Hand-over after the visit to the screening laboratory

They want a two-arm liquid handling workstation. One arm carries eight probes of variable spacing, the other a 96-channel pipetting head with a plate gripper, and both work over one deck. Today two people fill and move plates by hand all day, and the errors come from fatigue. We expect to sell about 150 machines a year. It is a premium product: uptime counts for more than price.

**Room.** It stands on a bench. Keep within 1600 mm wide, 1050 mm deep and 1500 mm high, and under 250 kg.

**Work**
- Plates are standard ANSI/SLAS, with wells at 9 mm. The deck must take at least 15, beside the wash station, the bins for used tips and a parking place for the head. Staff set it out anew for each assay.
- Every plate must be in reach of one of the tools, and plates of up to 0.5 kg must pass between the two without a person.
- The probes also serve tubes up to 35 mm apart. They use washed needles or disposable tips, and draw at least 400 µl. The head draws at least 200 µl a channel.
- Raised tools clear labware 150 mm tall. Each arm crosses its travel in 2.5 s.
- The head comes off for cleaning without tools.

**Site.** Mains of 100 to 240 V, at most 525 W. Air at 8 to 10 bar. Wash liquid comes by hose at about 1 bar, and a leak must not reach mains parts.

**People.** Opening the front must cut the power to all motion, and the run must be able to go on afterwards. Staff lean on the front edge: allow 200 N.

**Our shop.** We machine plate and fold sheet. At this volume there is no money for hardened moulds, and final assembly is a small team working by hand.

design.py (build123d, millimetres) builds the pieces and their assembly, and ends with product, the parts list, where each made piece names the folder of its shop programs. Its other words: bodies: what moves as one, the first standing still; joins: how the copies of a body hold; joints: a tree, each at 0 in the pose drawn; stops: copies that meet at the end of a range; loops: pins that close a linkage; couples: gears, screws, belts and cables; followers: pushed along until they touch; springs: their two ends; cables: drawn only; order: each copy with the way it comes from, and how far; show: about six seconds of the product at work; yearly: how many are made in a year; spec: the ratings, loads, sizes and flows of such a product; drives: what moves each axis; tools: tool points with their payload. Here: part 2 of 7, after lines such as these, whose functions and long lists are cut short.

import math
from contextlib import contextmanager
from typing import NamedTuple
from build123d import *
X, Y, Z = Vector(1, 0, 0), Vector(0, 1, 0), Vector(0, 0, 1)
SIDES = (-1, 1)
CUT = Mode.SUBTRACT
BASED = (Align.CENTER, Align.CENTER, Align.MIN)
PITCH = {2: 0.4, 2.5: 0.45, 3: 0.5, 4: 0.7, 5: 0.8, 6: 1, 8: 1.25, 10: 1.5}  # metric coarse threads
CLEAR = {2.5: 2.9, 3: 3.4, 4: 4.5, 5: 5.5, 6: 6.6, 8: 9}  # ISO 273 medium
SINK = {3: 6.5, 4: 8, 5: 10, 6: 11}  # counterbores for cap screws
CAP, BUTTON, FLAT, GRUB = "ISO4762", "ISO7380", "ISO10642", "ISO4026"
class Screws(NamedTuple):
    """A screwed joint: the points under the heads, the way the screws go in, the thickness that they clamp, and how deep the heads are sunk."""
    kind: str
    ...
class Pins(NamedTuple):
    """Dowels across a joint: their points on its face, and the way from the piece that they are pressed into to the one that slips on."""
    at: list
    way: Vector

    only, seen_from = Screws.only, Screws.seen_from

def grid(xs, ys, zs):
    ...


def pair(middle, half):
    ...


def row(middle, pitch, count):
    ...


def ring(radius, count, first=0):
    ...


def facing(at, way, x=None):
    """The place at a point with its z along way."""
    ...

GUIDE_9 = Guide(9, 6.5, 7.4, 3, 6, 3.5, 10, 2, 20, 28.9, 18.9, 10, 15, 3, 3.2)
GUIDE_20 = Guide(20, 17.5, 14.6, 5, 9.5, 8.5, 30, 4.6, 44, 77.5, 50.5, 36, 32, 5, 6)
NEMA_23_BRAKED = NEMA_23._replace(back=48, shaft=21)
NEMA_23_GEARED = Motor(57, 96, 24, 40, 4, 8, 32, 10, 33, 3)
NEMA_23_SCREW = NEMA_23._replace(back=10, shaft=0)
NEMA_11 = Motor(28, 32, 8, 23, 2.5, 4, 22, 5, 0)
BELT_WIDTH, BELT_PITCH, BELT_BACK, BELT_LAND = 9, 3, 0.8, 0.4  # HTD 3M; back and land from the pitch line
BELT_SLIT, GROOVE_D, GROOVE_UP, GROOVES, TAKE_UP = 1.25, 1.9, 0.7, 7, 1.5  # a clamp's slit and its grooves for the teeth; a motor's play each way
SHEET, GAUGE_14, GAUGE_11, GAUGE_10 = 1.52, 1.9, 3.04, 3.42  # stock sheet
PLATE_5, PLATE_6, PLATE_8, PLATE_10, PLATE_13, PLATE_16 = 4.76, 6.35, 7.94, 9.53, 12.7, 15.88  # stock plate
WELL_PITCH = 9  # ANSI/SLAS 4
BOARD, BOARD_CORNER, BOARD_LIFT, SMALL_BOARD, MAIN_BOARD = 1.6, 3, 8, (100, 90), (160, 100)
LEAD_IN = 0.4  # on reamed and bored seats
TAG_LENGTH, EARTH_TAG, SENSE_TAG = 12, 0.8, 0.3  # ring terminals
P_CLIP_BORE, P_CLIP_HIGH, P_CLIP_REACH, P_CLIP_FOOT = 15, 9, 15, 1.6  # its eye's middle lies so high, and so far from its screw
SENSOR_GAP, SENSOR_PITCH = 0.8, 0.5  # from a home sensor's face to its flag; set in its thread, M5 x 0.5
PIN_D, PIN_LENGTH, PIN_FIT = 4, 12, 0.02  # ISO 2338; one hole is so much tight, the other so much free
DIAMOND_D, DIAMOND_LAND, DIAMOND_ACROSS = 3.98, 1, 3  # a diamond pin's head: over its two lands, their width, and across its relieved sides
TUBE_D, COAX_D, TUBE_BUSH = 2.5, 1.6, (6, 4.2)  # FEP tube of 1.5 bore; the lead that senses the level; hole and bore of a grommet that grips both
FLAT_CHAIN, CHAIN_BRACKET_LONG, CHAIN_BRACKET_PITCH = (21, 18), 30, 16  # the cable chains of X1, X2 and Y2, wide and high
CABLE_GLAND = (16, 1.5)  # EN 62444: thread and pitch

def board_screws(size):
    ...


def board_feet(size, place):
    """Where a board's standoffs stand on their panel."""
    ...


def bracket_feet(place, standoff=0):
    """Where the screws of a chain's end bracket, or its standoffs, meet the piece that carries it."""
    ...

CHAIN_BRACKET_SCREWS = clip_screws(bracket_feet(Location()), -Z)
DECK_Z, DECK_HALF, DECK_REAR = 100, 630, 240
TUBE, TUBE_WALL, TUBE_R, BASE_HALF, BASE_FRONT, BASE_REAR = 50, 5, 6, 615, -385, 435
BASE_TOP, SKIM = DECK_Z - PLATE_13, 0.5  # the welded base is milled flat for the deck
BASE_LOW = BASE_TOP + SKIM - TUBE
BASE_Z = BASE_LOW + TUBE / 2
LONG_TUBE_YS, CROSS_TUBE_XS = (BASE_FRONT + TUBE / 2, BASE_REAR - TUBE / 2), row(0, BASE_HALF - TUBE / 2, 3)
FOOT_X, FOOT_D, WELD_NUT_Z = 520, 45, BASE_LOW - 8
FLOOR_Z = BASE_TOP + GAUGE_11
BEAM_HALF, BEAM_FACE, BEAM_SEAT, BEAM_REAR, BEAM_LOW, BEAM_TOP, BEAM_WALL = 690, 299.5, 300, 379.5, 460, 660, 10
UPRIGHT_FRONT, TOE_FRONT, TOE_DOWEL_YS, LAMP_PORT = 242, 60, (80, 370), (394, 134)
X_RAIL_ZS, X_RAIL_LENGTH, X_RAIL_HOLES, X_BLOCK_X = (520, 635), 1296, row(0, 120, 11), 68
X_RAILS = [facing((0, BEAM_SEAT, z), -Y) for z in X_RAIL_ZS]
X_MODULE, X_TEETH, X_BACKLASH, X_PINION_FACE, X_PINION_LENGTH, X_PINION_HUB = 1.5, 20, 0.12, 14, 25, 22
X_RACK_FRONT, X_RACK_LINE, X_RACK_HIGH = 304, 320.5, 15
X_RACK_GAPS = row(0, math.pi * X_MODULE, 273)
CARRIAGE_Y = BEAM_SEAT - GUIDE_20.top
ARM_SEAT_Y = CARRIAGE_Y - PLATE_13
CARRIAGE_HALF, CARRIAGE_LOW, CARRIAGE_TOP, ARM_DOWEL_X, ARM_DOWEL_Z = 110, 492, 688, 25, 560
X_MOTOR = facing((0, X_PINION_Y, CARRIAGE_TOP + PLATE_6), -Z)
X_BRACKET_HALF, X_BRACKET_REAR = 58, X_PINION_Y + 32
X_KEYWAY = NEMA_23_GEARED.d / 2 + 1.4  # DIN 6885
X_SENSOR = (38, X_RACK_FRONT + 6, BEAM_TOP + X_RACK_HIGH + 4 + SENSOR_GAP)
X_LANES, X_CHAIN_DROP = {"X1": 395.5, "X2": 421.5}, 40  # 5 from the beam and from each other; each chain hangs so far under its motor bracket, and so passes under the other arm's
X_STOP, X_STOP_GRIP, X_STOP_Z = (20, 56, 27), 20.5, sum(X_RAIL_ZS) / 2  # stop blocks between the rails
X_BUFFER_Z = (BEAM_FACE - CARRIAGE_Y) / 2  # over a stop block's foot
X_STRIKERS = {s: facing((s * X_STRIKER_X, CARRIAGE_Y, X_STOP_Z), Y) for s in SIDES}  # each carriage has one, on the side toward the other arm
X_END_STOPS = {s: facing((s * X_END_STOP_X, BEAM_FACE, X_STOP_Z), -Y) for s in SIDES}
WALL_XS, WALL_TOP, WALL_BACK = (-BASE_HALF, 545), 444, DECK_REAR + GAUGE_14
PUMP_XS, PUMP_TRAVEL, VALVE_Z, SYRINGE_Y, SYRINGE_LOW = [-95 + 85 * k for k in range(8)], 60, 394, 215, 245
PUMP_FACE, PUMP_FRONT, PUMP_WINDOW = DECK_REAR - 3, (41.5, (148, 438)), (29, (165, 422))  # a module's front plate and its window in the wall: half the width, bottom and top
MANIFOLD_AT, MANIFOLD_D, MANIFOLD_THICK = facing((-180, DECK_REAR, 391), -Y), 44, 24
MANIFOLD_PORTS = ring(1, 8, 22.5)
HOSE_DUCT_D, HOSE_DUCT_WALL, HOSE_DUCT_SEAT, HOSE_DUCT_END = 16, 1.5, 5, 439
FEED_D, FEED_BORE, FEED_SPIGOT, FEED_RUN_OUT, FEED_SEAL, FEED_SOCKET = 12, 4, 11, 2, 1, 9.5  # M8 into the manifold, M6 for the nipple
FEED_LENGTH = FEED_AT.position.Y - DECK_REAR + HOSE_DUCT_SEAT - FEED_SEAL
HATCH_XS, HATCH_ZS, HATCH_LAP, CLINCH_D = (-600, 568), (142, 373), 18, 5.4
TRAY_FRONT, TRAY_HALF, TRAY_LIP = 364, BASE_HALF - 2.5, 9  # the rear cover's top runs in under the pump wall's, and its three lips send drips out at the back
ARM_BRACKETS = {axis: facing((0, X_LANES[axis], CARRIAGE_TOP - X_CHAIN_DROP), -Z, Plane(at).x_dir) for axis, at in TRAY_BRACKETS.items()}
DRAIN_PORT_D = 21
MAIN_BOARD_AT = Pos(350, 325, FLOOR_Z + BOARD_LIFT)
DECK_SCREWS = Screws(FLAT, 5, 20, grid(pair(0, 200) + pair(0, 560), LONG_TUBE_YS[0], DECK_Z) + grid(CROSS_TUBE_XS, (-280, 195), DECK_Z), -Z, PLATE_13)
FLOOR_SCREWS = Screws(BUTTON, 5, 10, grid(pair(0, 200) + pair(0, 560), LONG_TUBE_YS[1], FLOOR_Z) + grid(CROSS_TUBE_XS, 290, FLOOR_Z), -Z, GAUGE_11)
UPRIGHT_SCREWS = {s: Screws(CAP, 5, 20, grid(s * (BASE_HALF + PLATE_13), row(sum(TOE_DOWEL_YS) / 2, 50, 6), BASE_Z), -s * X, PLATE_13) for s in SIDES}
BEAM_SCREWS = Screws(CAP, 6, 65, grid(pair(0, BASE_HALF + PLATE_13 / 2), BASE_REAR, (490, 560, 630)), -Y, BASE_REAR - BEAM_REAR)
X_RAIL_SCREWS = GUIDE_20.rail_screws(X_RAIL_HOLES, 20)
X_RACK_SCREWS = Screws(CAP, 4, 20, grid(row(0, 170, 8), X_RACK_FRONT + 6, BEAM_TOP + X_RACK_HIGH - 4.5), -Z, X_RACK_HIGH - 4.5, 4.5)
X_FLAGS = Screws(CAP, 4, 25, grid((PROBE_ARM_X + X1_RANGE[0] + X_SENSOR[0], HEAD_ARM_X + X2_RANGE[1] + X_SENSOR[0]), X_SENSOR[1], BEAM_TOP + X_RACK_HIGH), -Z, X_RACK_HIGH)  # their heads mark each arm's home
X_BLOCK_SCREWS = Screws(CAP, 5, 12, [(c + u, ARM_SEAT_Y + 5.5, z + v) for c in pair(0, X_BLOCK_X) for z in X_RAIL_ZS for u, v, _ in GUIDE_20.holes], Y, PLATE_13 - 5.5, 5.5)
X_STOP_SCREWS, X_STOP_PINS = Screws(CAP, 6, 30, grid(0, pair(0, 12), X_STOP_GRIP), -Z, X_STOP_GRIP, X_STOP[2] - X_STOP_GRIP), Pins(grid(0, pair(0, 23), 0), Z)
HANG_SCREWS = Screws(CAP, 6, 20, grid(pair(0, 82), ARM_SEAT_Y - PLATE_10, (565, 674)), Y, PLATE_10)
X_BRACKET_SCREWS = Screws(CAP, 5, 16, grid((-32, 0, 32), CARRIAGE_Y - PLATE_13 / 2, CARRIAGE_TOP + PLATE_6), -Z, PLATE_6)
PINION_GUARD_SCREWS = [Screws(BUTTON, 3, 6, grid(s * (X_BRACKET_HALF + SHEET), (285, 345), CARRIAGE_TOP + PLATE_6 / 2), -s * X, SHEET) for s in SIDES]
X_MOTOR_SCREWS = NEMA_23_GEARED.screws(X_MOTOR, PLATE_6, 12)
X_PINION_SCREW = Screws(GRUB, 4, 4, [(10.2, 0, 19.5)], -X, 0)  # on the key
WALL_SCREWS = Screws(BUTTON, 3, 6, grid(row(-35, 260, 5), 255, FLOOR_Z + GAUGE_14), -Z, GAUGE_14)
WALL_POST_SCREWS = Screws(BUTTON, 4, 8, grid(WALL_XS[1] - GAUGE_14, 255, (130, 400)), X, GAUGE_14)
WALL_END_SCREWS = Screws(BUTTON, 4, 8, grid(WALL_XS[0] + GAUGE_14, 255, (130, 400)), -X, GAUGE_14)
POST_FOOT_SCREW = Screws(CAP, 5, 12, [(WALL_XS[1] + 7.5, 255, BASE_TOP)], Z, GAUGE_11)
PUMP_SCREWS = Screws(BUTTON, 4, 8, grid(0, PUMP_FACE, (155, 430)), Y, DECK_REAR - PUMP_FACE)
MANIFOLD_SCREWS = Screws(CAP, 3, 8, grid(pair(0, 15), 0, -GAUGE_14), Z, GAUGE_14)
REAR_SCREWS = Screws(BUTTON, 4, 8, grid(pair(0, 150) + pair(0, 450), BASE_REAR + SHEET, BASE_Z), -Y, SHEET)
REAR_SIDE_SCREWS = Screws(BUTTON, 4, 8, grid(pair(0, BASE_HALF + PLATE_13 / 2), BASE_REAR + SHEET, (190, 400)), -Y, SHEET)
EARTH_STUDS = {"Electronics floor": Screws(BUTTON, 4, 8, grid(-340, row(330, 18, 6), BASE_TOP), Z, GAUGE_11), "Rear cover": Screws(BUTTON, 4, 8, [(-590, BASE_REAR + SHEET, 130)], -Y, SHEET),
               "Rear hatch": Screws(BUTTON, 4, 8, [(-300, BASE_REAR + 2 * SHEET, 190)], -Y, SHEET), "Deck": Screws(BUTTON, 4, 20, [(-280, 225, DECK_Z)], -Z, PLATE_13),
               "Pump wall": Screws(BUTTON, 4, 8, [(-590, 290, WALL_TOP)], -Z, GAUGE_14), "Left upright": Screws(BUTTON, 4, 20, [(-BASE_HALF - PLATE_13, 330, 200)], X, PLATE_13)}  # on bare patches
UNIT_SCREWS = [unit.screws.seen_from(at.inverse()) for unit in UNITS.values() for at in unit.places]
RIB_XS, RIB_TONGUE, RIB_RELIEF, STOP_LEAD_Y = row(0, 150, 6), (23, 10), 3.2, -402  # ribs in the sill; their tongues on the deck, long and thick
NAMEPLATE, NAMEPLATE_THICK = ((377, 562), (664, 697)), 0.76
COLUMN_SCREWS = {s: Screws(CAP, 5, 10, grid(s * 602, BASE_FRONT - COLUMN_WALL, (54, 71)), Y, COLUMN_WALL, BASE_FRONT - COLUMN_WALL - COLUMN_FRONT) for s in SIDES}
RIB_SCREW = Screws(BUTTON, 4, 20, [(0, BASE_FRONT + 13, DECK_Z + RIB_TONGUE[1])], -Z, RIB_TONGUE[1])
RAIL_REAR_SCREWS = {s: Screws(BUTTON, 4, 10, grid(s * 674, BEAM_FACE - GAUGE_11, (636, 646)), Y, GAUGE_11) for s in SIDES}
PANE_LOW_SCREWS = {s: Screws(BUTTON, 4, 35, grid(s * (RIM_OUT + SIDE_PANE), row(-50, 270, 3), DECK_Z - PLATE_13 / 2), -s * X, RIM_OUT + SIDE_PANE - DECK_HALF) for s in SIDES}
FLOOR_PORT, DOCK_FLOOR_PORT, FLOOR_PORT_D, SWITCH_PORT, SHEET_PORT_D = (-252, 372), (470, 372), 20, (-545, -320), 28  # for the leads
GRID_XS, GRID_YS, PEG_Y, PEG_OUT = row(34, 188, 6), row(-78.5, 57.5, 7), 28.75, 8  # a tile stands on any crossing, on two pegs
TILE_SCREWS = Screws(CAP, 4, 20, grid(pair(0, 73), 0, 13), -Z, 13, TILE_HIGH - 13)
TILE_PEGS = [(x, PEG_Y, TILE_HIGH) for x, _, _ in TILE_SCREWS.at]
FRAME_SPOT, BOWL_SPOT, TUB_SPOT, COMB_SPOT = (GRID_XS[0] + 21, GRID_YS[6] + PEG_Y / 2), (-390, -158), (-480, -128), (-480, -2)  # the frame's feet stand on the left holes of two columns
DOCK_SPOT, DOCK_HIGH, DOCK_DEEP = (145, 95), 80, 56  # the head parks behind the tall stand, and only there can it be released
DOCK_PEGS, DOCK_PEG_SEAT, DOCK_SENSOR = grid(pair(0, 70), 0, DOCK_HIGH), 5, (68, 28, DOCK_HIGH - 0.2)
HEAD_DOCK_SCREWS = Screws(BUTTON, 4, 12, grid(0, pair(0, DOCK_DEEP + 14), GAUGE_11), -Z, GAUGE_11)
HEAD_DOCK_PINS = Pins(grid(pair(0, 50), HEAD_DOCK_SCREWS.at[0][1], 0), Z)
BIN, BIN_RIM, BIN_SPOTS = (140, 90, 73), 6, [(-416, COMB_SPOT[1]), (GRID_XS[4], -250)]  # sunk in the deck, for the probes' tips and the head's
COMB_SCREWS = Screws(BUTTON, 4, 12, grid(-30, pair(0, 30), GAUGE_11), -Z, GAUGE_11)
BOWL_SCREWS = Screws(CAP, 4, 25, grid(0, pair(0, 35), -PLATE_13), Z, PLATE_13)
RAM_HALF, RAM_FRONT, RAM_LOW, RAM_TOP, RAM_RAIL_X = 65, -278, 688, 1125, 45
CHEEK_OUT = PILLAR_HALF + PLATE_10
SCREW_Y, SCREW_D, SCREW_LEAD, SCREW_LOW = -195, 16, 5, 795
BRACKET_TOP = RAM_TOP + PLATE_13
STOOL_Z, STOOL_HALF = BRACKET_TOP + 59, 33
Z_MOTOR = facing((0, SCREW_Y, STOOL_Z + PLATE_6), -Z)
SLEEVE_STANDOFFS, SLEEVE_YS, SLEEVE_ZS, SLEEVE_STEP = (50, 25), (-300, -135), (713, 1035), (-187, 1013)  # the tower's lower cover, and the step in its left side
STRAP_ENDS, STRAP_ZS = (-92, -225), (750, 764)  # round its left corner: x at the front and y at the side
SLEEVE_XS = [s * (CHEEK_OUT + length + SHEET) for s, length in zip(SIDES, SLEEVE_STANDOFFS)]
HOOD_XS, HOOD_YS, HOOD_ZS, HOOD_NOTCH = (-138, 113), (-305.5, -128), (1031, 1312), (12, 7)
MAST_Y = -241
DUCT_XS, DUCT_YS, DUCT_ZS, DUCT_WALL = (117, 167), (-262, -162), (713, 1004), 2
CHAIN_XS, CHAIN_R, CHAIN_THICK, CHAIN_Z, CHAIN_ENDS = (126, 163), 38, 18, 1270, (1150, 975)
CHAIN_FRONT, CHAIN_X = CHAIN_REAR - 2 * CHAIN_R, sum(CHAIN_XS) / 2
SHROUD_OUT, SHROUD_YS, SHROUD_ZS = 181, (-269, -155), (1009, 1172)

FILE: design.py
STOOL_SCREWS = Screws(CAP, 5, 75, grid(pair(0, STOOL_HALF), pair(SCREW_Y, STOOL_HALF), STOOL_Z + PLATE_6), -Z, STOOL_Z + PLATE_6 - BRACKET_TOP)
RAM_MOTOR_SCREWS = NEMA_23_BRAKED.screws(Z_MOTOR, PLATE_6, 12)
MAST_SCREWS = Screws(CAP, 4, 12, grid(pair(0, 25), MAST_Y - 16, BRACKET_TOP + GAUGE_11), -Z, GAUGE_11)
HOOD_TOP_SCREWS = Screws(BUTTON, 3, 8, grid(row(0, 32, 4), MAST_Y - 16, HOOD_ZS[1]), -Z, GAUGE_11)
HOOD_SCREWS = [Screws(BUTTON, 3, 6, grid(x, (-280, -150), HOOD_ZS[1] - 14), -s * X, SHEET) for s, x in zip(SIDES, HOOD_XS)]
SLEEVE_SPOTS = [(-275, 735), (-275, 845), (-180, 845)]  # y and z of the standoffs
SLEEVE_SCREWS = [Screws(BUTTON, 4, 8, [(x, y, z) for y, z in SLEEVE_SPOTS], -s * X, SHEET) for s, x in zip(SIDES, SLEEVE_XS)]
SLEEVE_BACK_SCREWS = [Screws(BUTTON, 3, 6, grid(x, SLEEVE_YS[1] - 14, (735, 1000)), -s * X, SHEET) for s, x in zip(SIDES, SLEEVE_XS)]
STRAP_SCREWS = [Screws(BUTTON, 3, 8, grid((-116, -102), SLEEVE_YS[0] - SHEET, sum(STRAP_ZS) / 2), Y, 2 * SHEET),
                Screws(BUTTON, 3, 8, grid(SLEEVE_XS[0] - SHEET, (-280, -235), sum(STRAP_ZS) / 2), X, 2 * SHEET)]  # with nuts
DUCT_SCREWS = Screws(CAP, 4, 45, grid(DUCT_XS[0] + DUCT_WALL, -205, (735, 770)), -X, DUCT_XS[0] + DUCT_WALL - CHEEK_OUT, DUCT_XS[1] - DUCT_XS[0] - DUCT_WALL)
SHROUD_SCREWS = Screws(BUTTON, 3, 5, grid(HOOD_XS[1] - SHEET, (SHROUD_YS[0] - 13, SHROUD_YS[1] + 13), (1050, 1160)), X, SHEET)
CHAIN_HOOD_SCREWS = Screws(BUTTON, 3, 8, grid(HOOD_XS[1] - SHEET, pair(CHAIN_FRONT, 5), CHAIN_ENDS[0] + 7), X, SHEET)
CHAIN_DUCT_SCREWS = Screws(BUTTON, 3, 5, grid(pair(CHAIN_X, 12), DUCT_YS[1], CHAIN_ENDS[1] + 12), -Y, DUCT_WALL)

# ---------------------------------------------------------------- 96-channel head: x and y from the middle of its array
HEAD_Y, HEAD_HALF, HEAD_DEEP = -250, 100, 52
NOZZLE_Z, NOZZLE_D, STRIPPER_ZS, STEP_Z, STEP_HALF, FLANGE_ZS = 384, 4.9, (392, 411), 395, (58, 40), (415, 434)
NOZZLE_NOSE, NOZZLE_SPIGOT, NOZZLE_BORE = (3, 3.5), (3.02, 4.5), 1.8  # diameter and length of its cone and of its spigot
TIP_SEAL, TIP_SEAL_Z, TIP_SEAL_GROOVE = (3.2, 1), 389.6, (3.24, 1.5)  # O-rings, squeezed 12% in a tip's bore of 5: 2.4 N a tip, 235 N in all
BORE_D, BORE_FLOOR, PISTON_D, PISTON_LENGTH, PISTON_PLATE_ZS = 4.2, 400, 4, 57, (470, 482)
SEAL_CORD, SEAL_SEAT_D, SEAL_SEAT = 1, 5.7, 1.3  # O-rings 4 x 1, squeezed 15% and greased: 160 N in all
PISTON_HEAD_D, PISTON_HEAD = 8, 3  # DIN 1530 A
PISTON_SEAT, KEEPER_TOP = PISTON_PLATE_ZS[1] - PISTON_HEAD, PISTON_PLATE_ZS[1] + GAUGE_11
PAD_HALF = (62, 46)
HEAD_POSTS, POST_D, POST_SEAT, HEAD_TOP_Z, PLUNGER_NUT_Z, YOKE_TOP = grid(pair(0, 82), pair(0, 36), FLANGE_ZS[1]), 10, 4, 548, 510, 640
HEAD_TOP, POST_LENGTH = HEAD_TOP_Z + PLATE_10, HEAD_TOP_Z - FLANGE_ZS[1] + 2 * POST_SEAT
YOKE_XS, YOKE_BRIDGE = (30, 42), 10  # a leg's faces
PLUNGER_STOP, PLUNGER_SCREW_END = 0.5, PISTON_PLATE_ZS[1] + 4  # two collars stop the plate so far over its home, with the pistons well in their seals
PLUNGER_FLAG = Screws(BUTTON, 4, 6, [(72, 0, PISTON_PLATE_ZS[1] + 50)], -Z, 0)  # on a standoff; its head comes up to the home sensor
PLUNGER_SENSOR = (*PLUNGER_FLAG.at[0][:2], PLUNGER_FLAG.at[0][2] + 2.2 + SENSOR_GAP)
HEAD_TAG, HEAD_TAG_Z = (-95, -65), 424
PLUNGER_MOTOR = facing((0, 0, HEAD_TOP), -Z)
STRIPPER_RODS, ROD_SHOULDER = grid(pair(0, 72), pair(0, 15), STRIPPER_ZS[1]), 36
SPRING_D, SPRING_WIRE, SPRING_COILS, SPRING_FREE, SPRING_FITTED = 7.5, 0.7, 7, 19, STRIPPER_ZS[1] + ROD_SHOULDER - FLANGE_ZS[1]
POST_THREAD, NUT_SPACER = 13, (26, 10)
CHANGER_D, CHANGER_JOINT, DOCK_Z = 60, YOKE_TOP + 10, RAM_LOW - PLATE_13
RAM_BUFFERS = grid(pair(0, 45), 23, RAM_LOW)  # they meet the saddle 2 over the ram's home, with 11 of rail and 13 of screw to spare
RETAINER_SCREWS = Screws(CAP, 3, 10, grid((-54, 0, 54), pair(0, 41), FLANGE_ZS[1] + PLATE_5), -Z, PLATE_5)
POST_LOW_SCREWS = Screws(CAP, 5, 20, [(x, y, FLANGE_ZS[0] + 5.5) for x, y, _ in HEAD_POSTS], Z, FLANGE_ZS[1] - POST_SEAT - FLANGE_ZS[0] - 5.5, 5.5)
POST_TOP_SCREWS = Screws(CAP, 5, 16, [(x, y, HEAD_TOP) for x, y, _ in HEAD_POSTS], -Z, PLATE_10 - POST_SEAT)
PLUNGER_NUT_SCREWS = Screws(CAP, 3, 40, [(u, v, PLUNGER_NUT_Z + 3.5) for u, v in ring(WELL_PITCH, 4)], -Z, PLUNGER_NUT_Z + 3.5 - PISTON_SEAT)
KEEPER_SCREWS = Screws(CAP, 3, 10, grid((-54, 0, 54), pair(0, 41), KEEPER_TOP), -Z, GAUGE_11)
PLUNGER_MOTOR_SCREWS = NEMA_23_SCREW.screws(PLUNGER_MOTOR, PLATE_10, 16)
YOKE_SCREWS = Screws(CAP, 4, 20, grid(pair(0, sum(YOKE_XS) / 2), pair(0, 16), HEAD_TOP_Z), Z, PLATE_10)
HEAD_TAG_SCREWS = Screws(BUTTON, 3, 6, grid(pair(sum(HEAD_TAG) / 2, 9), -HEAD_DEEP - NAMEPLATE_THICK, HEAD_TAG_Z), Y, NAMEPLATE_THICK)
TOOL_SIDE_SCREWS = Screws(CAP, 4, 12, [(u, v, CHANGER_JOINT - 4.5) for u, v in ring(23, 4, 45)], -Z, CHANGER_JOINT - YOKE_TOP - 4.5, 4.5)
ARM_SIDE_SCREWS = Screws(CAP, 4, 20, grid(pair(0, 22), pair(0, 8), RAM_LOW), -Z, PLATE_13)
DOCK_SCREWS = Screws(CAP, 5, 25, grid(pair(0, 45), RAM_FRONT + PLATE_13 / 2 - HEAD_Y, DOCK_Z), Z, PLATE_13)
YOKE_PINS, TOOL_SIDE_PINS = Pins(grid(pair(0, sum(YOKE_XS) / 2), 0, HEAD_TOP), Z), Pins(grid(pair(0, 23), 0, YOKE_TOP), Z)
ARM_SIDE_PINS, DOCK_PINS = Pins(grid(0, pair(0, 22), DOCK_Z), -Z), Pins(grid(pair(0, 28), DOCK_SCREWS.at[0][1], RAM_LOW), Z)

# ---------------------------------------------------------------- gripper, behind the head
HANGER_Y, HANGER_ZS, HANGER_STEM, GRIP_RAIL_Z, GRIP_AXIS, FINGER_X, FINGER_LOW, OPENING_MOST = 54, (405, 462, 627), 20, 418, (84, 443), 72, 366, 135
HANGER_REAR = HANGER_Y + PLATE_10
GRIP_RAIL, GRIP_RAIL_LENGTH, GRIP_RAIL_HOLES = facing((0, HANGER_REAR, GRIP_RAIL_Z), Y), 180, row(0, 40, 5)
GRIP_MOTOR = facing((20, *GRIP_AXIS), X)
FINGER_SEAT, PAD = HANGER_REAR + GUIDE_9.top, 2
LIFT_TRAVEL, LIFT_BLOCK_ZS, LIFT_PLATE_LOW = 80, (492, 524), 476  # lowered, the fingers reach 39 below the head's tips
LIFT_RAIL, LIFT_RAIL_LENGTH, LIFT_RAIL_HOLES = facing((0, HANGER_REAR, 550), Y, Z), 150, row(0, 40, 4)
LIFT_AT, LIFT_SIDE, LIFT_LOW, LIFT_ROD = (42, HANGER_Y + PLATE_10 / 2), 28, 492, (8, 125)  # the electric cylinder; its rod's diameter and length
LIFT_RAIL_SCREWS = GUIDE_9.rail_screws(LIFT_RAIL_HOLES, 8)
LIFT_BLOCK_SCREWS = Screws(CAP, 3, 8, [(v, FINGER_SEAT + PLATE_10 - 4.2, z + u) for z in LIFT_BLOCK_ZS for u, v, _ in GUIDE_9.holes], -Y, PLATE_10 - 4.2, 4.2)
LIFT_PLATE_SCREWS = Screws(CAP, 5, 25, grid(pair(0, 12), FINGER_SEAT + PLATE_10 / 2, RAM_LOW), -Z, PLATE_13)
LIFT_SCREWS = Screws(CAP, 3, 20, grid(pair(LIFT_AT[0], 10), pair(LIFT_AT[1], 10), RAM_LOW), -Z, PLATE_13)
GRIP_RAIL_SCREWS = GUIDE_9.rail_screws(GRIP_RAIL_HOLES, 8)
GRIP_BRACKET_SCREWS = Screws(CAP, 3, 12, grid(20 + PLATE_6 / 2, HANGER_Y + 3.5, pair(GRIP_AXIS[1], 6)), Y, PLATE_10 - 3.5, 3.5)
GRIP_MOTOR_SCREWS = NEMA_11.screws(GRIP_MOTOR, PLATE_6, 10)
FINGER_NUT_SCREW = Screws(GRUB, 3, 5, [(FINGER_X, GRIP_AXIS[0], GRIP_AXIS[1] + 10)], -Z, 0)
FINGER_SCREWS = Screws(CAP, 3, 20, [(FINGER_X + u, FINGER_SEAT + 17.3, GRIP_RAIL_Z + v) for u, v, _ in GUIDE_9.holes], -Y, 17.3, 3.7)


# ---------------------------------------------------------------- features, used inside BuildPart
HOLES = []  # the hole table of the piece that is being built; the programs read it


def slab(xs, ys, zs, mode=Mode.ADD, r=0, about=Axis.Z):
    """A block between the given faces, its edges along one axis rounded to r."""
    low, high = zip(*(sorted(v) for v in (xs, ys, zs)))
    block = Solid.make_box(*(b - a for a, b in zip(low, high)), Plane(low))
    add(block.fillet(r, block.edges().filter_by(about)) if r else block, mode=mode)


def rods(points, way, d, length, mode=Mode.ADD):
    with Locations(*[facing(p, way) for p in points]):
        Cylinder(d / 2, length, align=BASED, mode=mode)


def prism(plane, outline, span, mode=Mode.ADD):
    """An outline of (u, v) or (u, v, corner radius) on plane "XY", "XZ" or "YZ", extruded between two values of the third axis."""
    spot = {"XY": lambda u, v: (u, v, span[0]), "XZ": lambda u, v: (u, span[0], v), "YZ": lambda u, v: (span[0], u, v)}[plane]
    face = Face(Wire.make_polygon([spot(*p[:2]) for p in outline]))
    for u, v, *r in outline:
        if r and r[0]:
            face = face.fillet_2d(r[0], [face.vertices().sort_by_distance(spot(u, v))[0]])
    extrude(face, amount=span[1] - span[0], dir={"XY": Z, "XZ": Y, "YZ": X}[plane], mode=mode)


def beside(line, w):
    """The line of (u, v) or (u, v, corner radius) that runs w to the left of the given one."""
    points = [Vector(*p[:2]) for p in line]
    ways = [(b - a).normalized() for a, b in zip(points, points[1:])]
    moved = [(p + Z.cross(a + b) * (w / (1 + a.dot(b))), math.copysign(1, a.cross(b).Z)) for p, a, b in zip(points, [ways[0], *ways], [*ways, ways[-1]])]
    return [(q.X, q.Y, *(r - turn * w for r in p[2:])) for (q, turn), p in zip(moved, line)]


def folded(plane, line, span, t, r=None):
    """Sheet of thickness t, folded to inner radius r: line is one of its faces, and the metal lies to its left (to its right if t is negative)."""
    left = lambda a, b, c: ((b[0] - a[0]) * (c[1] - b[1]) - (b[1] - a[1]) * (c[0] - b[0])) * t > 0
    face = [line[0], *((*b, (r or abs(t)) + abs(t) * left(a, b, c)) for a, b, c in zip(line, line[1:], line[2:])), line[-1]]
    prism(plane, face + beside(face, t)[::-1], sorted(span))


def turned(outline, mode=Mode.ADD, at=Location()):
    """An outline of (radius, z) revolved about z."""
    add(at * Solid.revolve(Face(Wire.make_polygon([(r, 0, z) for r, z in outline])), 360, Axis.Z), mode=mode)


def drilled(points, way, d, depth, kind="drill", countersink=0, **more):
    HOLES.extend(dict(kind=kind, at=tuple(Vector(p)), way=tuple(way), d=d, depth=depth, countersink=countersink, **more) for p in points)
    rods(points, way, d, depth, CUT)
    if countersink and points:
        with Locations(*[facing(p, way) for p in points]):
            Cone(countersink / 2, d / 2 - 0.1, (countersink - d) / 2 + 0.1, align=BASED, mode=CUT)


def reamed(points, way, d, depth, lead_in=LEAD_IN):
    drilled(points, way, d, depth, "ream", lead_in and d + 2 * lead_in)


def bored(points, way, d, depth):
    drilled(points, way, d, depth, "bore", d + 2 * LEAD_IN)


def threaded(points, way, m, depth, through=False, pitch=None):
    """Tapped holes; a blind one is drilled two pitches past its thread."""
    pitch = pitch or PITCH[m]
    drilled(points, way, m, depth, "tap", pitch=pitch, through=through)
    if not through:
        rods(points, way, round(m - pitch, 1), depth + 2 * pitch, CUT)


def sensor_seat(at, way, wall):
    threaded([at], way, 5, wall, True, SENSOR_PITCH)


def pinned(pins, tight, through=0):
    """Reamed holes for dowels, on the side that holds them or on the side that slips on; a blind one is drilled past the reamer."""
    way, depth = -pins.way if tight else pins.way, through or PIN_LENGTH / 2 + 1
    reamed(pins.at, way, PIN_D + (-PIN_FIT if tight else PIN_FIT), depth)
    if not through:
        rods(pins.at, way, PIN_D - 0.2, depth + 0.5, CUT)


def windows(points, way, d, depth):
    """Round openings that are cut with the outline."""
    rods(points, way, d, depth, CUT)


def motor_slots(motor, place, screws):
    """Slots along y for a motor's pilot and screws: the motor is pushed back in them to tension its belt."""
    for points, d in (([place.position + Plane(place).z_dir * screws.grip], motor.pilot + 0.2), (screws.at, CLEAR[motor.m])):
        with BuildSketch(*[Plane(facing(p, screws.way, Y)) for p in points]) as slots:
            SlotCenterToCenter(2 * TAKE_UP, d)
        extrude(slots.sketch, amount=screws.grip, dir=screws.way, mode=CUT)


def clearance(*joints):
    """The holes that a joint's screws pass through, with their counterbores or countersinks."""
    for s in joints:
        mouths = [Vector(p) - s.way * s.sunk for p in s.at]
        drilled(mouths, s.way, CLEAR[s.m], s.grip + s.sunk, countersink=2.24 * s.m * (s.kind == FLAT))
        if s.sunk:
            drilled(mouths, s.way, SINK[s.m], s.sunk, "counterbore")


def tapped(*joints, through=0):
    """The threads that a joint's screws go into; through is the wall's thickness if they pass it."""
    for s in joints:
        threaded([Vector(p) + s.way * s.grip for p in s.at], s.way, s.m, through or math.ceil(s.length - s.grip + 1.5 * PITCH[s.m]), bool(through))


def gear_face(module, teeth, backlash):
    """Involute teeth of 20 degrees, one centred on +x."""
    r, inv = module * teeth / 2, lambda a: math.tan(a) - a
    base, root, tip = r * math.cos(math.radians(20)), r - 1.25 * module, r + module
    half = lambda q: (math.pi * module / 2 - backlash) / (2 * r) + inv(math.radians(20)) - inv(math.acos(min(base / q, 1)))
    radii, edges = [base + (tip - base) * f for f in (0, 0.1, 0.3, 0.6, 1)], []
    for k in range(teeth):
        spot = lambda q, a: Vector(q, 0, 0).rotate(Axis.Z, math.degrees(a + 2 * math.pi * k / teeth))
        edges += [Edge.make_line(spot(root, -half(base)), spot(base, -half(base))), Edge.make_spline([spot(q, -half(q)) for q in radii]),
                  Edge.make_three_point_arc(spot(tip, -half(tip)), spot(tip, 0), spot(tip, half(tip))),
                  Edge.make_spline([spot(q, half(q)) for q in radii[::-1]]), Edge.make_line(spot(base, half(base)), spot(root, half(base))),
                  Edge.make_three_point_arc(spot(root, half(base)), spot(root, math.pi / teeth), spot(root, 2 * math.pi / teeth - half(base)))]
    return Face(Wire(edges))


def rack_gaps(module, middles, line):
    """An outline (along, up) that cuts tooth gaps about the given middles; line is the height of the pitch line."""
    lean, top, floor = math.tan(math.radians(20)), 1.1 * module, 1.25 * module
    w = math.pi * module / 4
    comb = [p for u in middles for p in ((u - w - top * lean, line + top), (u - w + floor * lean, line - floor), (u + w - floor * lean, line - floor), (u + w + top * lean, line + top))]
    return comb + [(comb[-1][0], line + 2 * module), (comb[0][0], line + 2 * module)]


def hexagon(at, way, flats, length, mode=Mode.ADD):
    extrude(facing(at, way) * Face(Wire.make_polygon([(u, v, 0) for u, v in ring(flats / math.sqrt(3), 6)])), amount=length, mode=mode)


# ---------------------------------------------------------------- bought parts
def make_screw(kind, m, length):
    key = {2.5: 2, 3: 2.5, 4: 3, 5: 4, 6: 5, 8: 6}[m] if kind == CAP else m / 2 if kind == GRUB else {3: 2, 4: 2.5, 5: 3, 6: 4}[m]
    r, tip = m / 2, [(0, -length), (0.38 * m, -length), (m / 2, 0.12 * m - length)]
    head = {2.5: 4.5, 3: 5.5, 4: 7, 5: 8.5, 6: 10, 8: 13}[m] / 2 if kind == CAP else 0.875 * m if m == 6 else 0.95 * m
    top = {CAP: m, BUTTON: 0.55 * m}.get(kind, 0)
    with BuildPart() as screw:
        turned(tip + {CAP: [(r, 0), (head, 0), (head, 0.9 * m), (head - 0.1 * m, m)], GRUB: [(r, 0)], FLAT: [(r, -0.62 * m), (1.12 * m, 0)],
                      BUTTON: [(r, 0), (head, 0), (head, 0.08 * m), (0.85 * head, 0.27 * m), (0.45 * head, top)]}[kind] + [(0, top)])
        hexagon((0, 0, top), -Z, key, 0.4 * m, CUT)
    return screw.part


def rail_section(guide, length, play, mode):
    w, n, h = guide.width / 2 + play, guide.waist / 2 + play, guide.high
    half = [(w, -play), (w, 0.45 * h), (n, 0.58 * h), (n, 0.68 * h), (w, 0.8 * h), (w, h + play)]
    prism("YZ", half + [(-u, v) for u, v in half[::-1]], pair(0, length / 2), mode)


def rail(guide, length, holes):
    """A profile rail along x on z = 0."""
    with BuildPart() as part:
        rail_section(guide, length, 0, Mode.ADD)
        with Locations(*grid(holes, 0, guide.high)):
            CounterBoreHole(guide.m / 2 + 0.25, guide.head / 2, guide.sink)
    return part.part


def rail_block(guide):
    """Its carriage, in the rail's coordinates."""
    with BuildPart() as part:
        slab(pair(0, guide.steel / 2), pair(0, guide.across / 2), (guide.gap, guide.top))
        slab(pair(0, guide.long / 2), pair(0, guide.across / 2 - 0.4), (guide.gap, guide.top - 0.6))  # end caps with wipers
        rail_section(guide, guide.long, 0.05, CUT)
        rods(guide.holes, -Z, guide.block_m, guide.deep, CUT)
    return part.part


def stepper(motor):
    """A motor's case with its encoder; the flange lies on z = 0 and the shaft points up."""
    h, c = motor.side / 2, motor.side / 10
    corners = [(h, c - h), (h, h - c), (h - c, h), (c - h, h), (-h, h - c), (-h, c - h), (c - h, -h), (h - c, -h)]
    with BuildPart() as part:
        prism("XY", corners, (-motor.long, 0))
        slab(pair(0, h - 3), pair(0, h - 3), (-motor.long - motor.back, -motor.long), r=4)  # encoder
        rods([(0, 0, 0)], Z, motor.pilot, 1.6)
        rods([(0, 0, 1.6)], -Z, motor.d + 0.1, 21.6, CUT)
        rods(motor.holes, -Z, motor.m, motor.deep, CUT)
    return part.part


def motor_shaft(motor):
    with BuildPart() as part:
        rods([(0, 0, -19.95)], Z, motor.d, motor.shaft + 19.95)
        if motor.key:
            slab((0, motor.d / 2 + 0.4 * motor.key), pair(0, motor.key / 2), (6, motor.shaft - 2))  # DIN 6885
        else:
            slab((motor.d / 2 - 0.5, motor.d), pair(0, motor.d), (4, motor.shaft), CUT)
    return part.part


def pulley(wheel, bore, hub):
    """A flanged timing pulley with its belt track about z = 0 and its hub above; drawn plain at its outside diameter"""
    r, f, w = wheel.r - BELT_LAND, wheel.r + 1.5, BELT_WIDTH / 2 + 0.5
    with BuildPart() as part:
        turned([(bore / 2, -w - 1), (f, -w - 1), (f, -w), (r, -w), (r, w), (f, w), (f, w + 1), *([(wheel.hub / 2, w + 1), (wheel.hub / 2, w + 1 + hub)] if hub else []), (bore / 2, w + 1 + hub)])
        if hub:
            rods([(0, 0, w + 1 + hub / 2)], X, 3, wheel.hub / 2, CUT)  # for the set screw
    return part.part


def belt(wheel, centres):
    """A timing belt round two equal pulleys at x = 0 and x = centres; its teeth are left off"""
    with BuildPart() as part:
        with BuildSketch(Plane.XY.offset(-BELT_WIDTH / 2)):
            with Locations((centres / 2, 0)):
                SlotCenterToCenter(centres, 2 * (wheel.r + BELT_BACK))
                SlotCenterToCenter(centres, 2 * (wheel.r - BELT_LAND), mode=CUT)
        extrude(amount=BELT_WIDTH)
    return part.part


def standoff(m, length):
    """A hexagon standoff on z = 0, with a stud below and a thread above."""
    with BuildPart() as part:
        hexagon((0, 0, 0), Z, {3: 5.5, 4: 7, 6: 10}[m], length)
        rods([(0, 0, 0)], -Z, m, 2 * m)
        rods([(0, 0, length)], -Z, m, 2 * m, CUT)
    return part.part


def sleeve(d, bore, length):
    with BuildPart() as part:
        turned([(bore / 2, 0), (d / 2, 0), (d / 2, length), (bore / 2, length)])
    return part.part


def dowel(d, length):
    c = min(d / 10, 0.4)
    with BuildPart() as part:
        turned([(0, 0), (d / 2 - c, 0), (d / 2, 1.5 * c), (d / 2, length - 1.5 * c), (d / 2 - c, length), (0, length)])
    return part.part


def make_diamond_pin():
    """A dowel's shank with a relieved head above it. The head bears on two lands, at +y and -y, and is free along x."""
    r, half = DIAMOND_D / 2, PIN_LENGTH / 2
    land = (DIAMOND_LAND / 2, math.sqrt(r ** 2 - (DIAMOND_LAND / 2) ** 2))
    with BuildPart() as part:
        add(dowel(PIN_D, PIN_LENGTH))
        turned([(r, half), (PIN_D, half), (PIN_D, PIN_LENGTH), (r, PIN_LENGTH)], CUT)
        relief = [(DIAMOND_ACROSS / 2, 0), land, (land[0], PIN_D), (PIN_D, PIN_D)]
        for s in SIDES:
            prism("XY", [(s * u, v) for u, v in relief] + [(s * u, -v) for u, v in relief[:0:-1]], (half, PIN_LENGTH), CUT)
    return part.part


def circuit_board(size):
    with BuildPart() as part:
        slab(pair(0, size[0] / 2), pair(0, size[1] / 2), (0, BOARD), r=BOARD_CORNER)
        windows(board_screws(size).at, -Z, 3.2, BOARD)
    return part.part


def nut(m, flats, high):
    r = flats / 2
    with BuildPart() as part:
        hexagon((0, 0, 0), Z, flats, high)
        turned([(m / 2, 0), (r, 0), (1.175 * r, r / 8), (1.175 * r, high - r / 8), (r, high), (m / 2, high)], Mode.INTERSECT)
    return part.part


def o_ring(bore, cord):
    with BuildPart() as part:
        Torus((bore + cord) / 2, cord / 2)
    return part.part

def ring_tag(m, across, thick):
    """A ring terminal; its lead leaves along x."""
    with BuildPart() as part:
        add(sleeve(across, m + 0.3, thick))
        slab((m / 2 + 0.5, TAG_LENGTH), pair(0, 1.8), (0, thick))
    return part.part


def make_cable_clip():
    """A cushioned P-clip, about its screw."""
    eye = [(P_CLIP_REACH, -6, P_CLIP_HIGH)]
    with BuildPart() as part:
        slab((-5.5, P_CLIP_REACH), pair(0, 6), (0, P_CLIP_FOOT))
        rods(eye, Y, 2 * P_CLIP_HIGH - 0.2, 12)
        windows(eye, Y, P_CLIP_BORE, 12)
        windows([(0, 0, 0)], Z, CLEAR[4], P_CLIP_FOOT)
    return part.part


def make_chain_bracket():
    """The end of a flat cable chain, along x. Its screws lie under the cables, so that nothing stands out beside the links."""
    (wide, high), along = FLAT_CHAIN, pair(0, CHAIN_BRACKET_LONG / 2)
    with BuildPart() as part:
        slab(along, pair(0, wide / 2), (0, high))
        slab(along, pair(0, wide / 2 - 2), (P_CLIP_FOOT, high + 2), CUT, 1, Axis.X)
        windows(CHAIN_BRACKET_SCREWS.at, -Z, CLEAR[4], P_CLIP_FOOT)
    return part.part


def cable_gland(bore):
    """Its sealing ring lies on z = 0, and its thread below; the cap closes the insert on the cable."""
    r = CABLE_GLAND[0] / 2
    with BuildPart() as part:
        turned([(0, -6), (r, -6), (r, 17), (r - 2.5, 21), (0, 21)])
        hexagon((0, 0, 0), Z, 18, 5)
        hexagon((0, 0, 9), Z, 18, 7)
        rods([(0, 0, -6)], Z, bore, 27, CUT)
    return part.part


def flanged_ring(bearing, flange, race):
    """A ball bearing's outer ring; its flange lies on z = 0, and the ring below."""
    (_, d, wide), (across, thick) = bearing, flange
    with BuildPart() as part:
        turned([(race, thick - wide), (d / 2 - 0.15, thick - wide), (d / 2, thick - wide + 0.15), (d / 2, 0), (across / 2, 0), (across / 2, thick), (race, thick)])
    return part.part


def inner_ring(bearing, flange, race):
    (bore, _, wide), (_, thick) = bearing, flange
    with BuildPart() as part:
        turned([(bore / 2, thick - wide), (race, thick - wide), (race, thick), (bore / 2, thick)])
    return part.part


def make_clinch_nut():
    """Its shoulder lies on z = 0, and its shank below."""
    with BuildPart() as part:
        turned([(2, -1.4), (CLINCH_D / 2 + 0.03, -1.4), (CLINCH_D / 2 + 0.03, 0), (4, 0), (4, 2), (2, 2)])
    return part.part


def hose_nipple(m, thread, flats, barb, bore):
    """Its thread lies below z = 0, where its sealing ring bears."""
    r, high = barb / 2, flats / 3
    with BuildPart() as part:
        hexagon((0, 0, 0), Z, flats, high)
        turned([(0, -thread), (m / 2, -thread), (m / 2, 0), (0.85 * r, 0), (0.85 * r, high + 3 * r), (r, high + 3 * r), (0.8 * r, high + 5 * r), (0, high + 5 * r)])
        rods([(0, 0, -thread)], Z, bore, thread + high + 5 * r, CUT)
    return part.part


def cable_bush(d, bore, wall, length=0):
    """Lines a hole in metal: its flange lies below z = 0, and its barb snaps out behind the wall."""
    r, length = d / 2, length or wall + 2
    with BuildPart() as part:
        turned([(bore / 2 + 0.6, -1.5), (r + 1.5, -1.5), (r + 1.5, 0), (r, 0), (r, wall), (r + 0.6, wall), (r - 0.1, wall + 1.5), (r - 0.3, length), (bore / 2, length), (bore / 2, -0.9)])
    return part.part


def make_home_sensor():
    """Inductive, M5 x 0.5; its face lies on z = 0."""
    with BuildPart() as part:
        turned([(0, 0), (2.5, 0), (2.5, 30), (2, 30), (2, 34), (0, 34)])
    return part.part


# ---------------------------------------------------------------- frame
def tube(xs, ys, zs, along, wall, r):
    """Rectangular tube."""
    inner = [v if axis == along else (min(v) + wall, max(v) - wall) for v, axis in zip((xs, ys, zs), (Axis.X, Axis.Y, Axis.Z))]
    slab(xs, ys, zs, r=r, about=along)
    slab(*inner, CUT, max(r - wall, 0), along)


def base_tube(xs, ys, along):
    tube(xs, ys, pair(BASE_Z, TUBE / 2), along, TUBE_WALL, TUBE_R)
    slab(xs, ys, (BASE_TOP, BASE_TOP + SKIM), CUT)


def long_tube(y, *joints):
    with BuildPart() as part:
        base_tube(pair(0, BASE_HALF), pair(y, TUBE / 2), Axis.X)
        drilled(grid(pair(0, FOOT_X), y, BASE_LOW), Z, 12.5, TUBE_WALL)  # under each, a weld nut for a foot
        tapped(*[s.only(lambda u, v, w: abs(v - y) < TUBE) for s in joints], through=TUBE_WALL)
        if y < 0:
            drilled([(FLOOR_PORT[0], BASE_FRONT, BASE_Z)], Y, 8, TUBE)  # the stop button's lead
        else:
            drilled([(u, v, BASE_TOP + SKIM) for s in UNIT_SCREWS for u, v, _ in s.at if abs(v - y) < TUBE / 2], -Z, 6, TUBE_WALL)  # for the tips of the units' screws
    return part.part


def make_front_tube():
    return long_tube(LONG_TUBE_YS[0], DECK_SCREWS, *COLUMN_SCREWS.values())


def make_rear_tube():
    return long_tube(LONG_TUBE_YS[1], FLOOR_SCREWS, REAR_SCREWS)


def make_cross_tube():
    with BuildPart() as part:
        base_tube(pair(0, TUBE / 2), (BASE_FRONT + TUBE, BASE_REAR - TUBE), Axis.Y)
        tapped(*[s.only(lambda x, y, z: x == 0) for s in (DECK_SCREWS, FLOOR_SCREWS)], through=TUBE_WALL)
        tapped(*[UPRIGHT_SCREWS[s].seen_from(Pos(s * CROSS_TUBE_XS[2], 0, 0)) for s in SIDES], through=TUBE_WALL)
        for s in SIDES:
            reamed(grid(s * TUBE / 2, TOE_DOWEL_YS, BASE_Z), -s * X, 6.02, TUBE_WALL)
    return part.part


def make_levelling_foot():
    with BuildPart() as part:
        turned([(0, 0), (FOOT_D / 2 - 1, 0), (FOOT_D / 2, 2), (FOOT_D / 2, 20), (FOOT_D / 2 - 4, 23), (5, 23), (5, WELD_NUT_Z + 20), (0, WELD_NUT_Z + 20)])
        hexagon((0, 0, WELD_NUT_Z), -Z, 17, 5)  # lock nut
    return part.part


def on_deck(screws, spots):
    return [screws.seen_from(Pos(-x, -y, -DECK_Z)) for x, y in spots]


def deck_grid(points):
    """Those points of a tile at every crossing of the grid, but for where a bin is sunk."""
    spots = [(x + u, y + v, DECK_Z) for x in GRID_XS for y in GRID_YS for u, v, _ in points]
    return [(x, y, z) for x, y, z in spots if all(abs(x - u) > BIN[0] / 2 + BIN_RIM or abs(y - v) > BIN[1] / 2 + BIN_RIM for u, v in BIN_SPOTS)]


def make_deck():
    with BuildPart() as part:
        slab(pair(0, DECK_HALF), (BASE_FRONT, DECK_REAR), (BASE_TOP, DECK_Z))
        for x, y in BIN_SPOTS:
            slab(pair(x, BIN[0] / 2 + 0.5), pair(y, BIN[1] / 2 + 0.5), (BASE_TOP, DECK_Z), CUT, 9)
        clearance(DECK_SCREWS, EARTH_STUDS["Deck"], *on_deck(BOWL_SCREWS, [BOWL_SPOT]))
        threaded(deck_grid(TILE_SCREWS.at), -Z, 4, PLATE_13, True)
        reamed(deck_grid(TILE_PEGS), -Z, 6.1, PLATE_13)
        tapped(*on_deck(COMB_SCREWS, [COMB_SPOT]), through=PLATE_13)
        tapped(*on_deck(HEAD_DOCK_SCREWS, [DOCK_SPOT]), *[RIB_SCREW.seen_from(Pos(-x, 0, 0)) for x in RIB_XS], through=PLATE_13)
        for pins in on_deck(HEAD_DOCK_PINS, [DOCK_SPOT]):
            pinned(pins, True, PLATE_13)
        drilled([(*SWITCH_PORT, DECK_Z), (DOCK_SPOT[0] + DOCK_SENSOR[0], DOCK_SPOT[1] + DOCK_SENSOR[1], DECK_Z)], -Z, 12, PLATE_13)  # the leads of door switch and dock sensor
        windows([(*BOWL_SPOT, DECK_Z)], -Z, DRAIN_PORT_D, PLATE_13)  # the bowl's drain
        tapped(*PANE_LOW_SCREWS.values())
    return part.part


def make_electronics_floor():
    with BuildPart() as part:
        slab(pair(0, BASE_HALF), (DECK_REAR + 0.5, BASE_REAR), (BASE_TOP, FLOOR_Z))
        windows([(*port, FLOOR_Z) for port in (FLOOR_PORT, DOCK_FLOOR_PORT)], -Z, FLOOR_PORT_D, GAUGE_11)
        clearance(FLOOR_SCREWS, POST_FOOT_SCREW, EARTH_STUDS["Electronics floor"])
        tapped(WALL_SCREWS, *UNIT_SCREWS, through=GAUGE_11)
        threaded(board_feet(MAIN_BOARD, MAIN_BOARD_AT), -Z, 3, GAUGE_11, True)
    return part.part


def upright(s):
    """Carries the beam; two dowels in its toe take the overhang of the arms. The left one is also the mains bay's end wall."""
    xs, here, toe = sorted((s * BASE_HALF, s * (BASE_HALF + PLATE_13))), lambda x, y, z: s * x > 0, (BASE_LOW + 3, BASE_TOP - 3)
    with BuildPart() as part:
        prism("YZ", [(TOE_FRONT, toe[1], 8), (TOE_FRONT, toe[0], 8), (BASE_REAR, toe[0]), (BASE_REAR, BEAM_TOP - 12, 8), (BEAM_REAR, BEAM_TOP - 12), (BEAM_REAR, BEAM_LOW),
                     (UPRIGHT_FRONT, BEAM_LOW), (UPRIGHT_FRONT, toe[1], 4)], xs)
        windows([(xs[0], BEAM_REAR - 2, BEAM_LOW + 2)], X, 9, PLATE_13)  # clears the beam's corner
        clearance(UPRIGHT_SCREWS[s], BEAM_SCREWS.only(here))
        reamed(grid(s * (BASE_HALF + PLATE_13), TOE_DOWEL_YS, BASE_Z), -s * X, 5.98, PLATE_13)
        tapped(REAR_SIDE_SCREWS.only(here))
        if s > 0:
            for zs in ((98, 170), (200, 380)):
                slab(xs, (270, 412), zs, CUT, 28, Axis.X)
        else:
            drilled([(xs[0], *LAMP_PORT)], X, 8, PLATE_13)
            clearance(EARTH_STUDS["Left upright"])
            tapped(WALL_END_SCREWS, through=PLATE_13)
    return part.part


def make_left_upright():
    return upright(-1)


def make_right_upright():
    return upright(1)


def beam_section():
    tube(pair(0, BEAM_HALF), (BEAM_FACE, BEAM_REAR), (BEAM_LOW, BEAM_TOP), Axis.X, BEAM_WALL, 2)


def x_stop_seats(spots, wall):
    for at in spots.values():
        tapped(X_STOP_SCREWS.seen_from(at.inverse()), through=wall)
        pinned(X_STOP_PINS.seen_from(at.inverse()), True, wall)


def make_x_stop_block():
    """Stands on z = 0, and takes a buffer's blow along x"""
    wide, long, high = X_STOP
    with BuildPart() as part:
        slab(pair(0, wide / 2), pair(0, long / 2), (0, high))
        clearance(X_STOP_SCREWS)
        pinned(X_STOP_PINS, False)
        threaded([(-wide / 2, 0, X_BUFFER_Z)], X, 6, wide, True)
    return part.part


def make_x_beam():
    with BuildPart() as part:
        beam_section()
        for z in X_RAIL_ZS:
            slab(pair(0, BEAM_HALF - 30), (BEAM_FACE, BEAM_SEAT), pair(z, GUIDE_20.width / 2 + 0.1), CUT, 7, Axis.Y)  # rail seats
        tapped(*[X_RAIL_SCREWS.seen_from(at.inverse()) for at in X_RAILS], through=BEAM_WALL - (BEAM_SEAT - BEAM_FACE))
        tapped(X_RACK_SCREWS, X_FLAGS, BEAM_SCREWS, *RAIL_REAR_SCREWS.values(), through=BEAM_WALL)
        x_stop_seats(X_END_STOPS, BEAM_WALL)
        drilled(grid((-675, -210, 255, 675), BEAM_FACE, 485), Y, 6, BEAM_WALL)
    return part.part


def make_x_rack():
    half = X_RACK_GAPS[-1] + math.pi * X_MODULE / 2
    with BuildPart() as part:
        slab(pair(0, half), (X_RACK_FRONT, X_RACK_LINE + X_MODULE), (BEAM_TOP, BEAM_TOP + X_RACK_HIGH))
        prism("XY", rack_gaps(X_MODULE, X_RACK_GAPS, X_RACK_LINE), (BEAM_TOP, BEAM_TOP + X_RACK_HIGH), CUT)
        clearance(X_RACK_SCREWS, X_FLAGS)
    return part.part


def make_x_carriage():
    with BuildPart() as part:
        slab(pair(0, CARRIAGE_HALF), (ARM_SEAT_Y, CARRIAGE_Y), (CARRIAGE_LOW, CARRIAGE_TOP))
        slab(pair(0, 34), (ARM_SEAT_Y, CARRIAGE_Y), (578, 660), CUT, 10, Axis.Y)
        clearance(X_BLOCK_SCREWS)
        reamed(grid(pair(0, ARM_DOWEL_X), ARM_SEAT_Y, ARM_DOWEL_Z), Y, 5.98, PLATE_13)
        tapped(HANG_SCREWS, through=PLATE_13)
        tapped(X_BRACKET_SCREWS)
        x_stop_seats(X_STRIKERS, PLATE_13)
    return part.part


def make_x_motor_bracket():
    with BuildPart() as part:
        half = [(X_BRACKET_HALF, ARM_SEAT_Y, 4), (X_BRACKET_HALF, X_BRACKET_REAR, 4), (15, X_BRACKET_REAR, 8), (15, X_LANES["X2"] + 9, 4)]  # its tail carries the cable chain, in either lane
        prism("XY", half + [(-u, *v) for u, *v in half[::-1]], (CARRIAGE_TOP, CARRIAGE_TOP + PLATE_6))
        threaded([p for at in ARM_BRACKETS.values() for p in bracket_feet(at, X_CHAIN_DROP)], Z, 4, PLATE_6, True)
        tapped(*PINION_GUARD_SCREWS)
        bored([X_MOTOR.position], -Z, NEMA_23_GEARED.pilot + 0.1, PLATE_6)
        clearance(X_BRACKET_SCREWS, X_MOTOR_SCREWS)
        sensor_seat((*X_SENSOR[:2], CARRIAGE_TOP + PLATE_6), -Z, PLATE_6)
    return part.part


def make_pinion_guard():
    """Keeps fingers out of the mesh; its notches clear the rack and the home flags"""
    w, rear = X_BRACKET_HALF, X_BRACKET_REAR
    with BuildPart() as part:
        folded("XY", [(-w, CARRIAGE_Y + 2), (-w, rear), (w, rear), (w, CARRIAGE_Y + 2)], (BEAM_TOP + 3, CARRIAGE_TOP + PLATE_6 + 2), SHEET)
        slab(pair(0, w + SHEET), (rear - 10, rear + SHEET), (CARRIAGE_TOP - 0.5, CARRIAGE_TOP + 10), CUT)
        slab(pair(0, w + SHEET), (X_RACK_FRONT - 2, X_RACK_LINE + X_MODULE + 2), (BEAM_TOP - 5, X_SENSOR[2] + 1), CUT, 2, Axis.X)
        clearance(*PINION_GUARD_SCREWS)
    return part.part


def make_x_pinion():
    r, top = X_PINION_HUB / 2, X_PINION_LENGTH
    with BuildPart() as part:
        extrude(gear_face(X_MODULE, X_TEETH, X_BACKLASH), amount=X_PINION_FACE)
        turned([(0, X_PINION_FACE), (r, X_PINION_FACE), (r, top - 0.5), (r - 0.5, top), (0, top)])
        reamed([(0, 0, top)], -Z, NEMA_23_GEARED.d, top)
        slab((0, X_KEYWAY), pair(0, NEMA_23_GEARED.key / 2), (0, top), CUT)
        threaded([(r, 0, X_PINION_SCREW.at[0][2])], -X, 4, 7, True)
    return part.part


def make_pump_wall():
    t = GAUGE_14
    with BuildPart() as part:
        folded("YZ", [(265, FLOOR_Z), (DECK_REAR, FLOOR_Z), (DECK_REAR, WALL_TOP), (TRAY_FRONT + 8, WALL_TOP)], (WALL_XS[0] + 2 * t + 0.5, WALL_XS[1] - 2 * t - 0.5), -t)
        folded("XY", [(WALL_XS[0], 265), (WALL_XS[0], DECK_REAR), (WALL_XS[1], DECK_REAR), (WALL_XS[1], 265)], (FLOOR_Z + 7, WALL_TOP - 7), t)
        for x in PUMP_XS:
            slab(pair(x, PUMP_WINDOW[0]), (DECK_REAR, WALL_BACK), PUMP_WINDOW[1], CUT, 3, Axis.Y)
            windows([(x, DECK_REAR, z) for _, _, z in PUMP_SCREWS.at], Y, CLINCH_D, t)
        windows([MANIFOLD_AT.position], Y, HOSE_DUCT_D + 1, t)
        windows([(-482, DECK_REAR, 344)], Y, 6, t)
        clearance(WALL_SCREWS, WALL_POST_SCREWS, WALL_END_SCREWS, EARTH_STUDS["Pump wall"], MANIFOLD_SCREWS.seen_from(MANIFOLD_AT.inverse()))
    return part.part


def make_wall_post():
    with BuildPart() as part:
        slab((WALL_XS[1], WALL_XS[1] + 15), (DECK_REAR + 0.5, DECK_REAR + 25.5), (FLOOR_Z, WALL_TOP))
        tapped(WALL_POST_SCREWS, POST_FOOT_SCREW)
    return part.part


def make_pump_body():
    """Goes through the wall from the front, and comes out that way once its two screws are undone."""
    (half, zs), (window, (low, top)) = PUMP_FRONT, PUMP_WINDOW
    with BuildPart() as part:
        slab(pair(0, half), (PUMP_FACE, DECK_REAR), zs, r=2, about=Axis.Y)
        slab(pair(0, window - 0.5), (DECK_REAR, 360), (low + 0.5, top - 0.5), r=3, about=Axis.Y)
        slab(pair(0, 4.05), (PUMP_FACE, 270), (SYRINGE_LOW - 13 - PUMP_TRAVEL, SYRINGE_LOW - 1), CUT)  # slot of the plunger's carriage
        slab(pair(0, 9.05), (250, 270), (SYRINGE_LOW - 13 - PUMP_TRAVEL, SYRINGE_LOW - 1), CUT)
        windows(PUMP_SCREWS.at, Y, CLEAR[4], PUMP_SCREWS.grip)
    return part.part


def make_pump_valve():
    """Three ports, 1/4-28 UNF, with their tube nuts; the syringe hangs from the fourth corner."""
    with BuildPart() as part:
        prism("XZ", [(u, VALVE_Z + v, 5) for u, v in ring(21, 4)], (SYRINGE_Y - 12, PUMP_FACE))
        for way in (X, -X, Z, -Z):
            rods([Vector(0, SYRINGE_Y, VALVE_Z) + way * 14], way, 9, 12)
            rods([Vector(0, SYRINGE_Y, VALVE_Z) + way * 26], -way, TUBE_D, 26, CUT)
    return part.part


def make_syringe_barrel():
    with BuildPart() as part:
        turned([(1.65, SYRINGE_LOW), (4.5, SYRINGE_LOW), (4.5, SYRINGE_LOW + 6), (3.5, SYRINGE_LOW + 6), (3.5, VALVE_Z - 32), (4.5, VALVE_Z - 32), (4.5, VALVE_Z - 26), (1.2, VALVE_Z - 26), (1.2, VALVE_Z - 66), (1.65, VALVE_Z - 66)], at=Pos(0, SYRINGE_Y, 0))
    return part.part


def make_syringe_plunger():
    with BuildPart() as part:
        rods([(0, SYRINGE_Y, SYRINGE_LOW - 2)], Z, 3.26, VALVE_Z - 66 - SYRINGE_LOW + 1)  # 500 microlitres in 60 mm
        slab(pair(0, 4), (SYRINGE_Y - 6, 260), (SYRINGE_LOW - 13, SYRINGE_LOW - 1))
        slab(pair(0, 9), (250.05, 269.95), (SYRINGE_LOW - 13, SYRINGE_LOW - 1))
    return part.part


def make_manifold():
    """Each port has a flat for its fitting's sealing ring."""
    r, z, floor = MANIFOLD_D / 2, MANIFOLD_THICK - 7, [(0, 0, HOSE_DUCT_SEAT)]
    with BuildPart() as part:
        prism("XY", [(u, v, 4) for u, v in ring(r / math.cos(math.pi / len(MANIFOLD_PORTS)), len(MANIFOLD_PORTS))], (0, MANIFOLD_THICK))
        bored([(0, 0, 0)], Z, HOSE_DUCT_D - 0.08, HOSE_DUCT_SEAT)
        drilled(floor, Z, 8.2, FEED_RUN_OUT - FEED_SEAL, "counterbore")
        threaded(floor, Z, 8, FEED_SPIGOT - FEED_SEAL + 2)
        for u, v in MANIFOLD_PORTS:
            drilled([(r * u, r * v, z)], Vector(-u, -v, 0), 2, r - 2)
            threaded([(r * u, r * v, z)], Vector(-u, -v, 0), 5, 11.3)
        tapped(MANIFOLD_SCREWS)
    return part.part


def make_feed_nipple():
    """Its union nut clamps the hose on the barb."""
    with BuildPart() as part:
        add(hose_nipple(6, 8, 10, 7, 3.5))
        hexagon((0, 0, 3), Z, 12, 16)
        turned([(3.5, 6), (4.5, 6), (4.5, 19), (3.5, 19)], CUT)
        rods([(0, 0, 0)], Z, 3.5, 20, CUT)
    return part.part


def make_feed_pipe():
    """Leads the system liquid through the bay, so that the hose is coupled outside; z = 0 at the shoulder that bears on its sealing ring"""
    r, bore = FEED_D / 2, FEED_BORE / 2
    with BuildPart() as part:
        turned([(bore, -FEED_SPIGOT), (3.2, -FEED_SPIGOT), (4, 0.8 - FEED_SPIGOT), (4, 0), (r, 0), (r, FEED_LENGTH), (bore, FEED_LENGTH)])
        threaded([(0, 0, FEED_LENGTH)], -Z, 6, FEED_SOCKET)
    return part.part


def make_hose_duct():
    """Shuts the feed pipe and its inner joint off from the mains bay: a leak runs out behind the machine"""
    return sleeve(HOSE_DUCT_D, HOSE_DUCT_D - 2 * HOSE_DUCT_WALL, HOSE_DUCT_END - DECK_REAR + HOSE_DUCT_SEAT)


def make_tube_fitting():
    with BuildPart() as part:
        turned([(TUBE_D / 2, -10), (2.5, -10), (2.5, 0), (3.8, 0), (3.8, 6), (3, 8), (TUBE_D / 2, 8)])
    return part.part
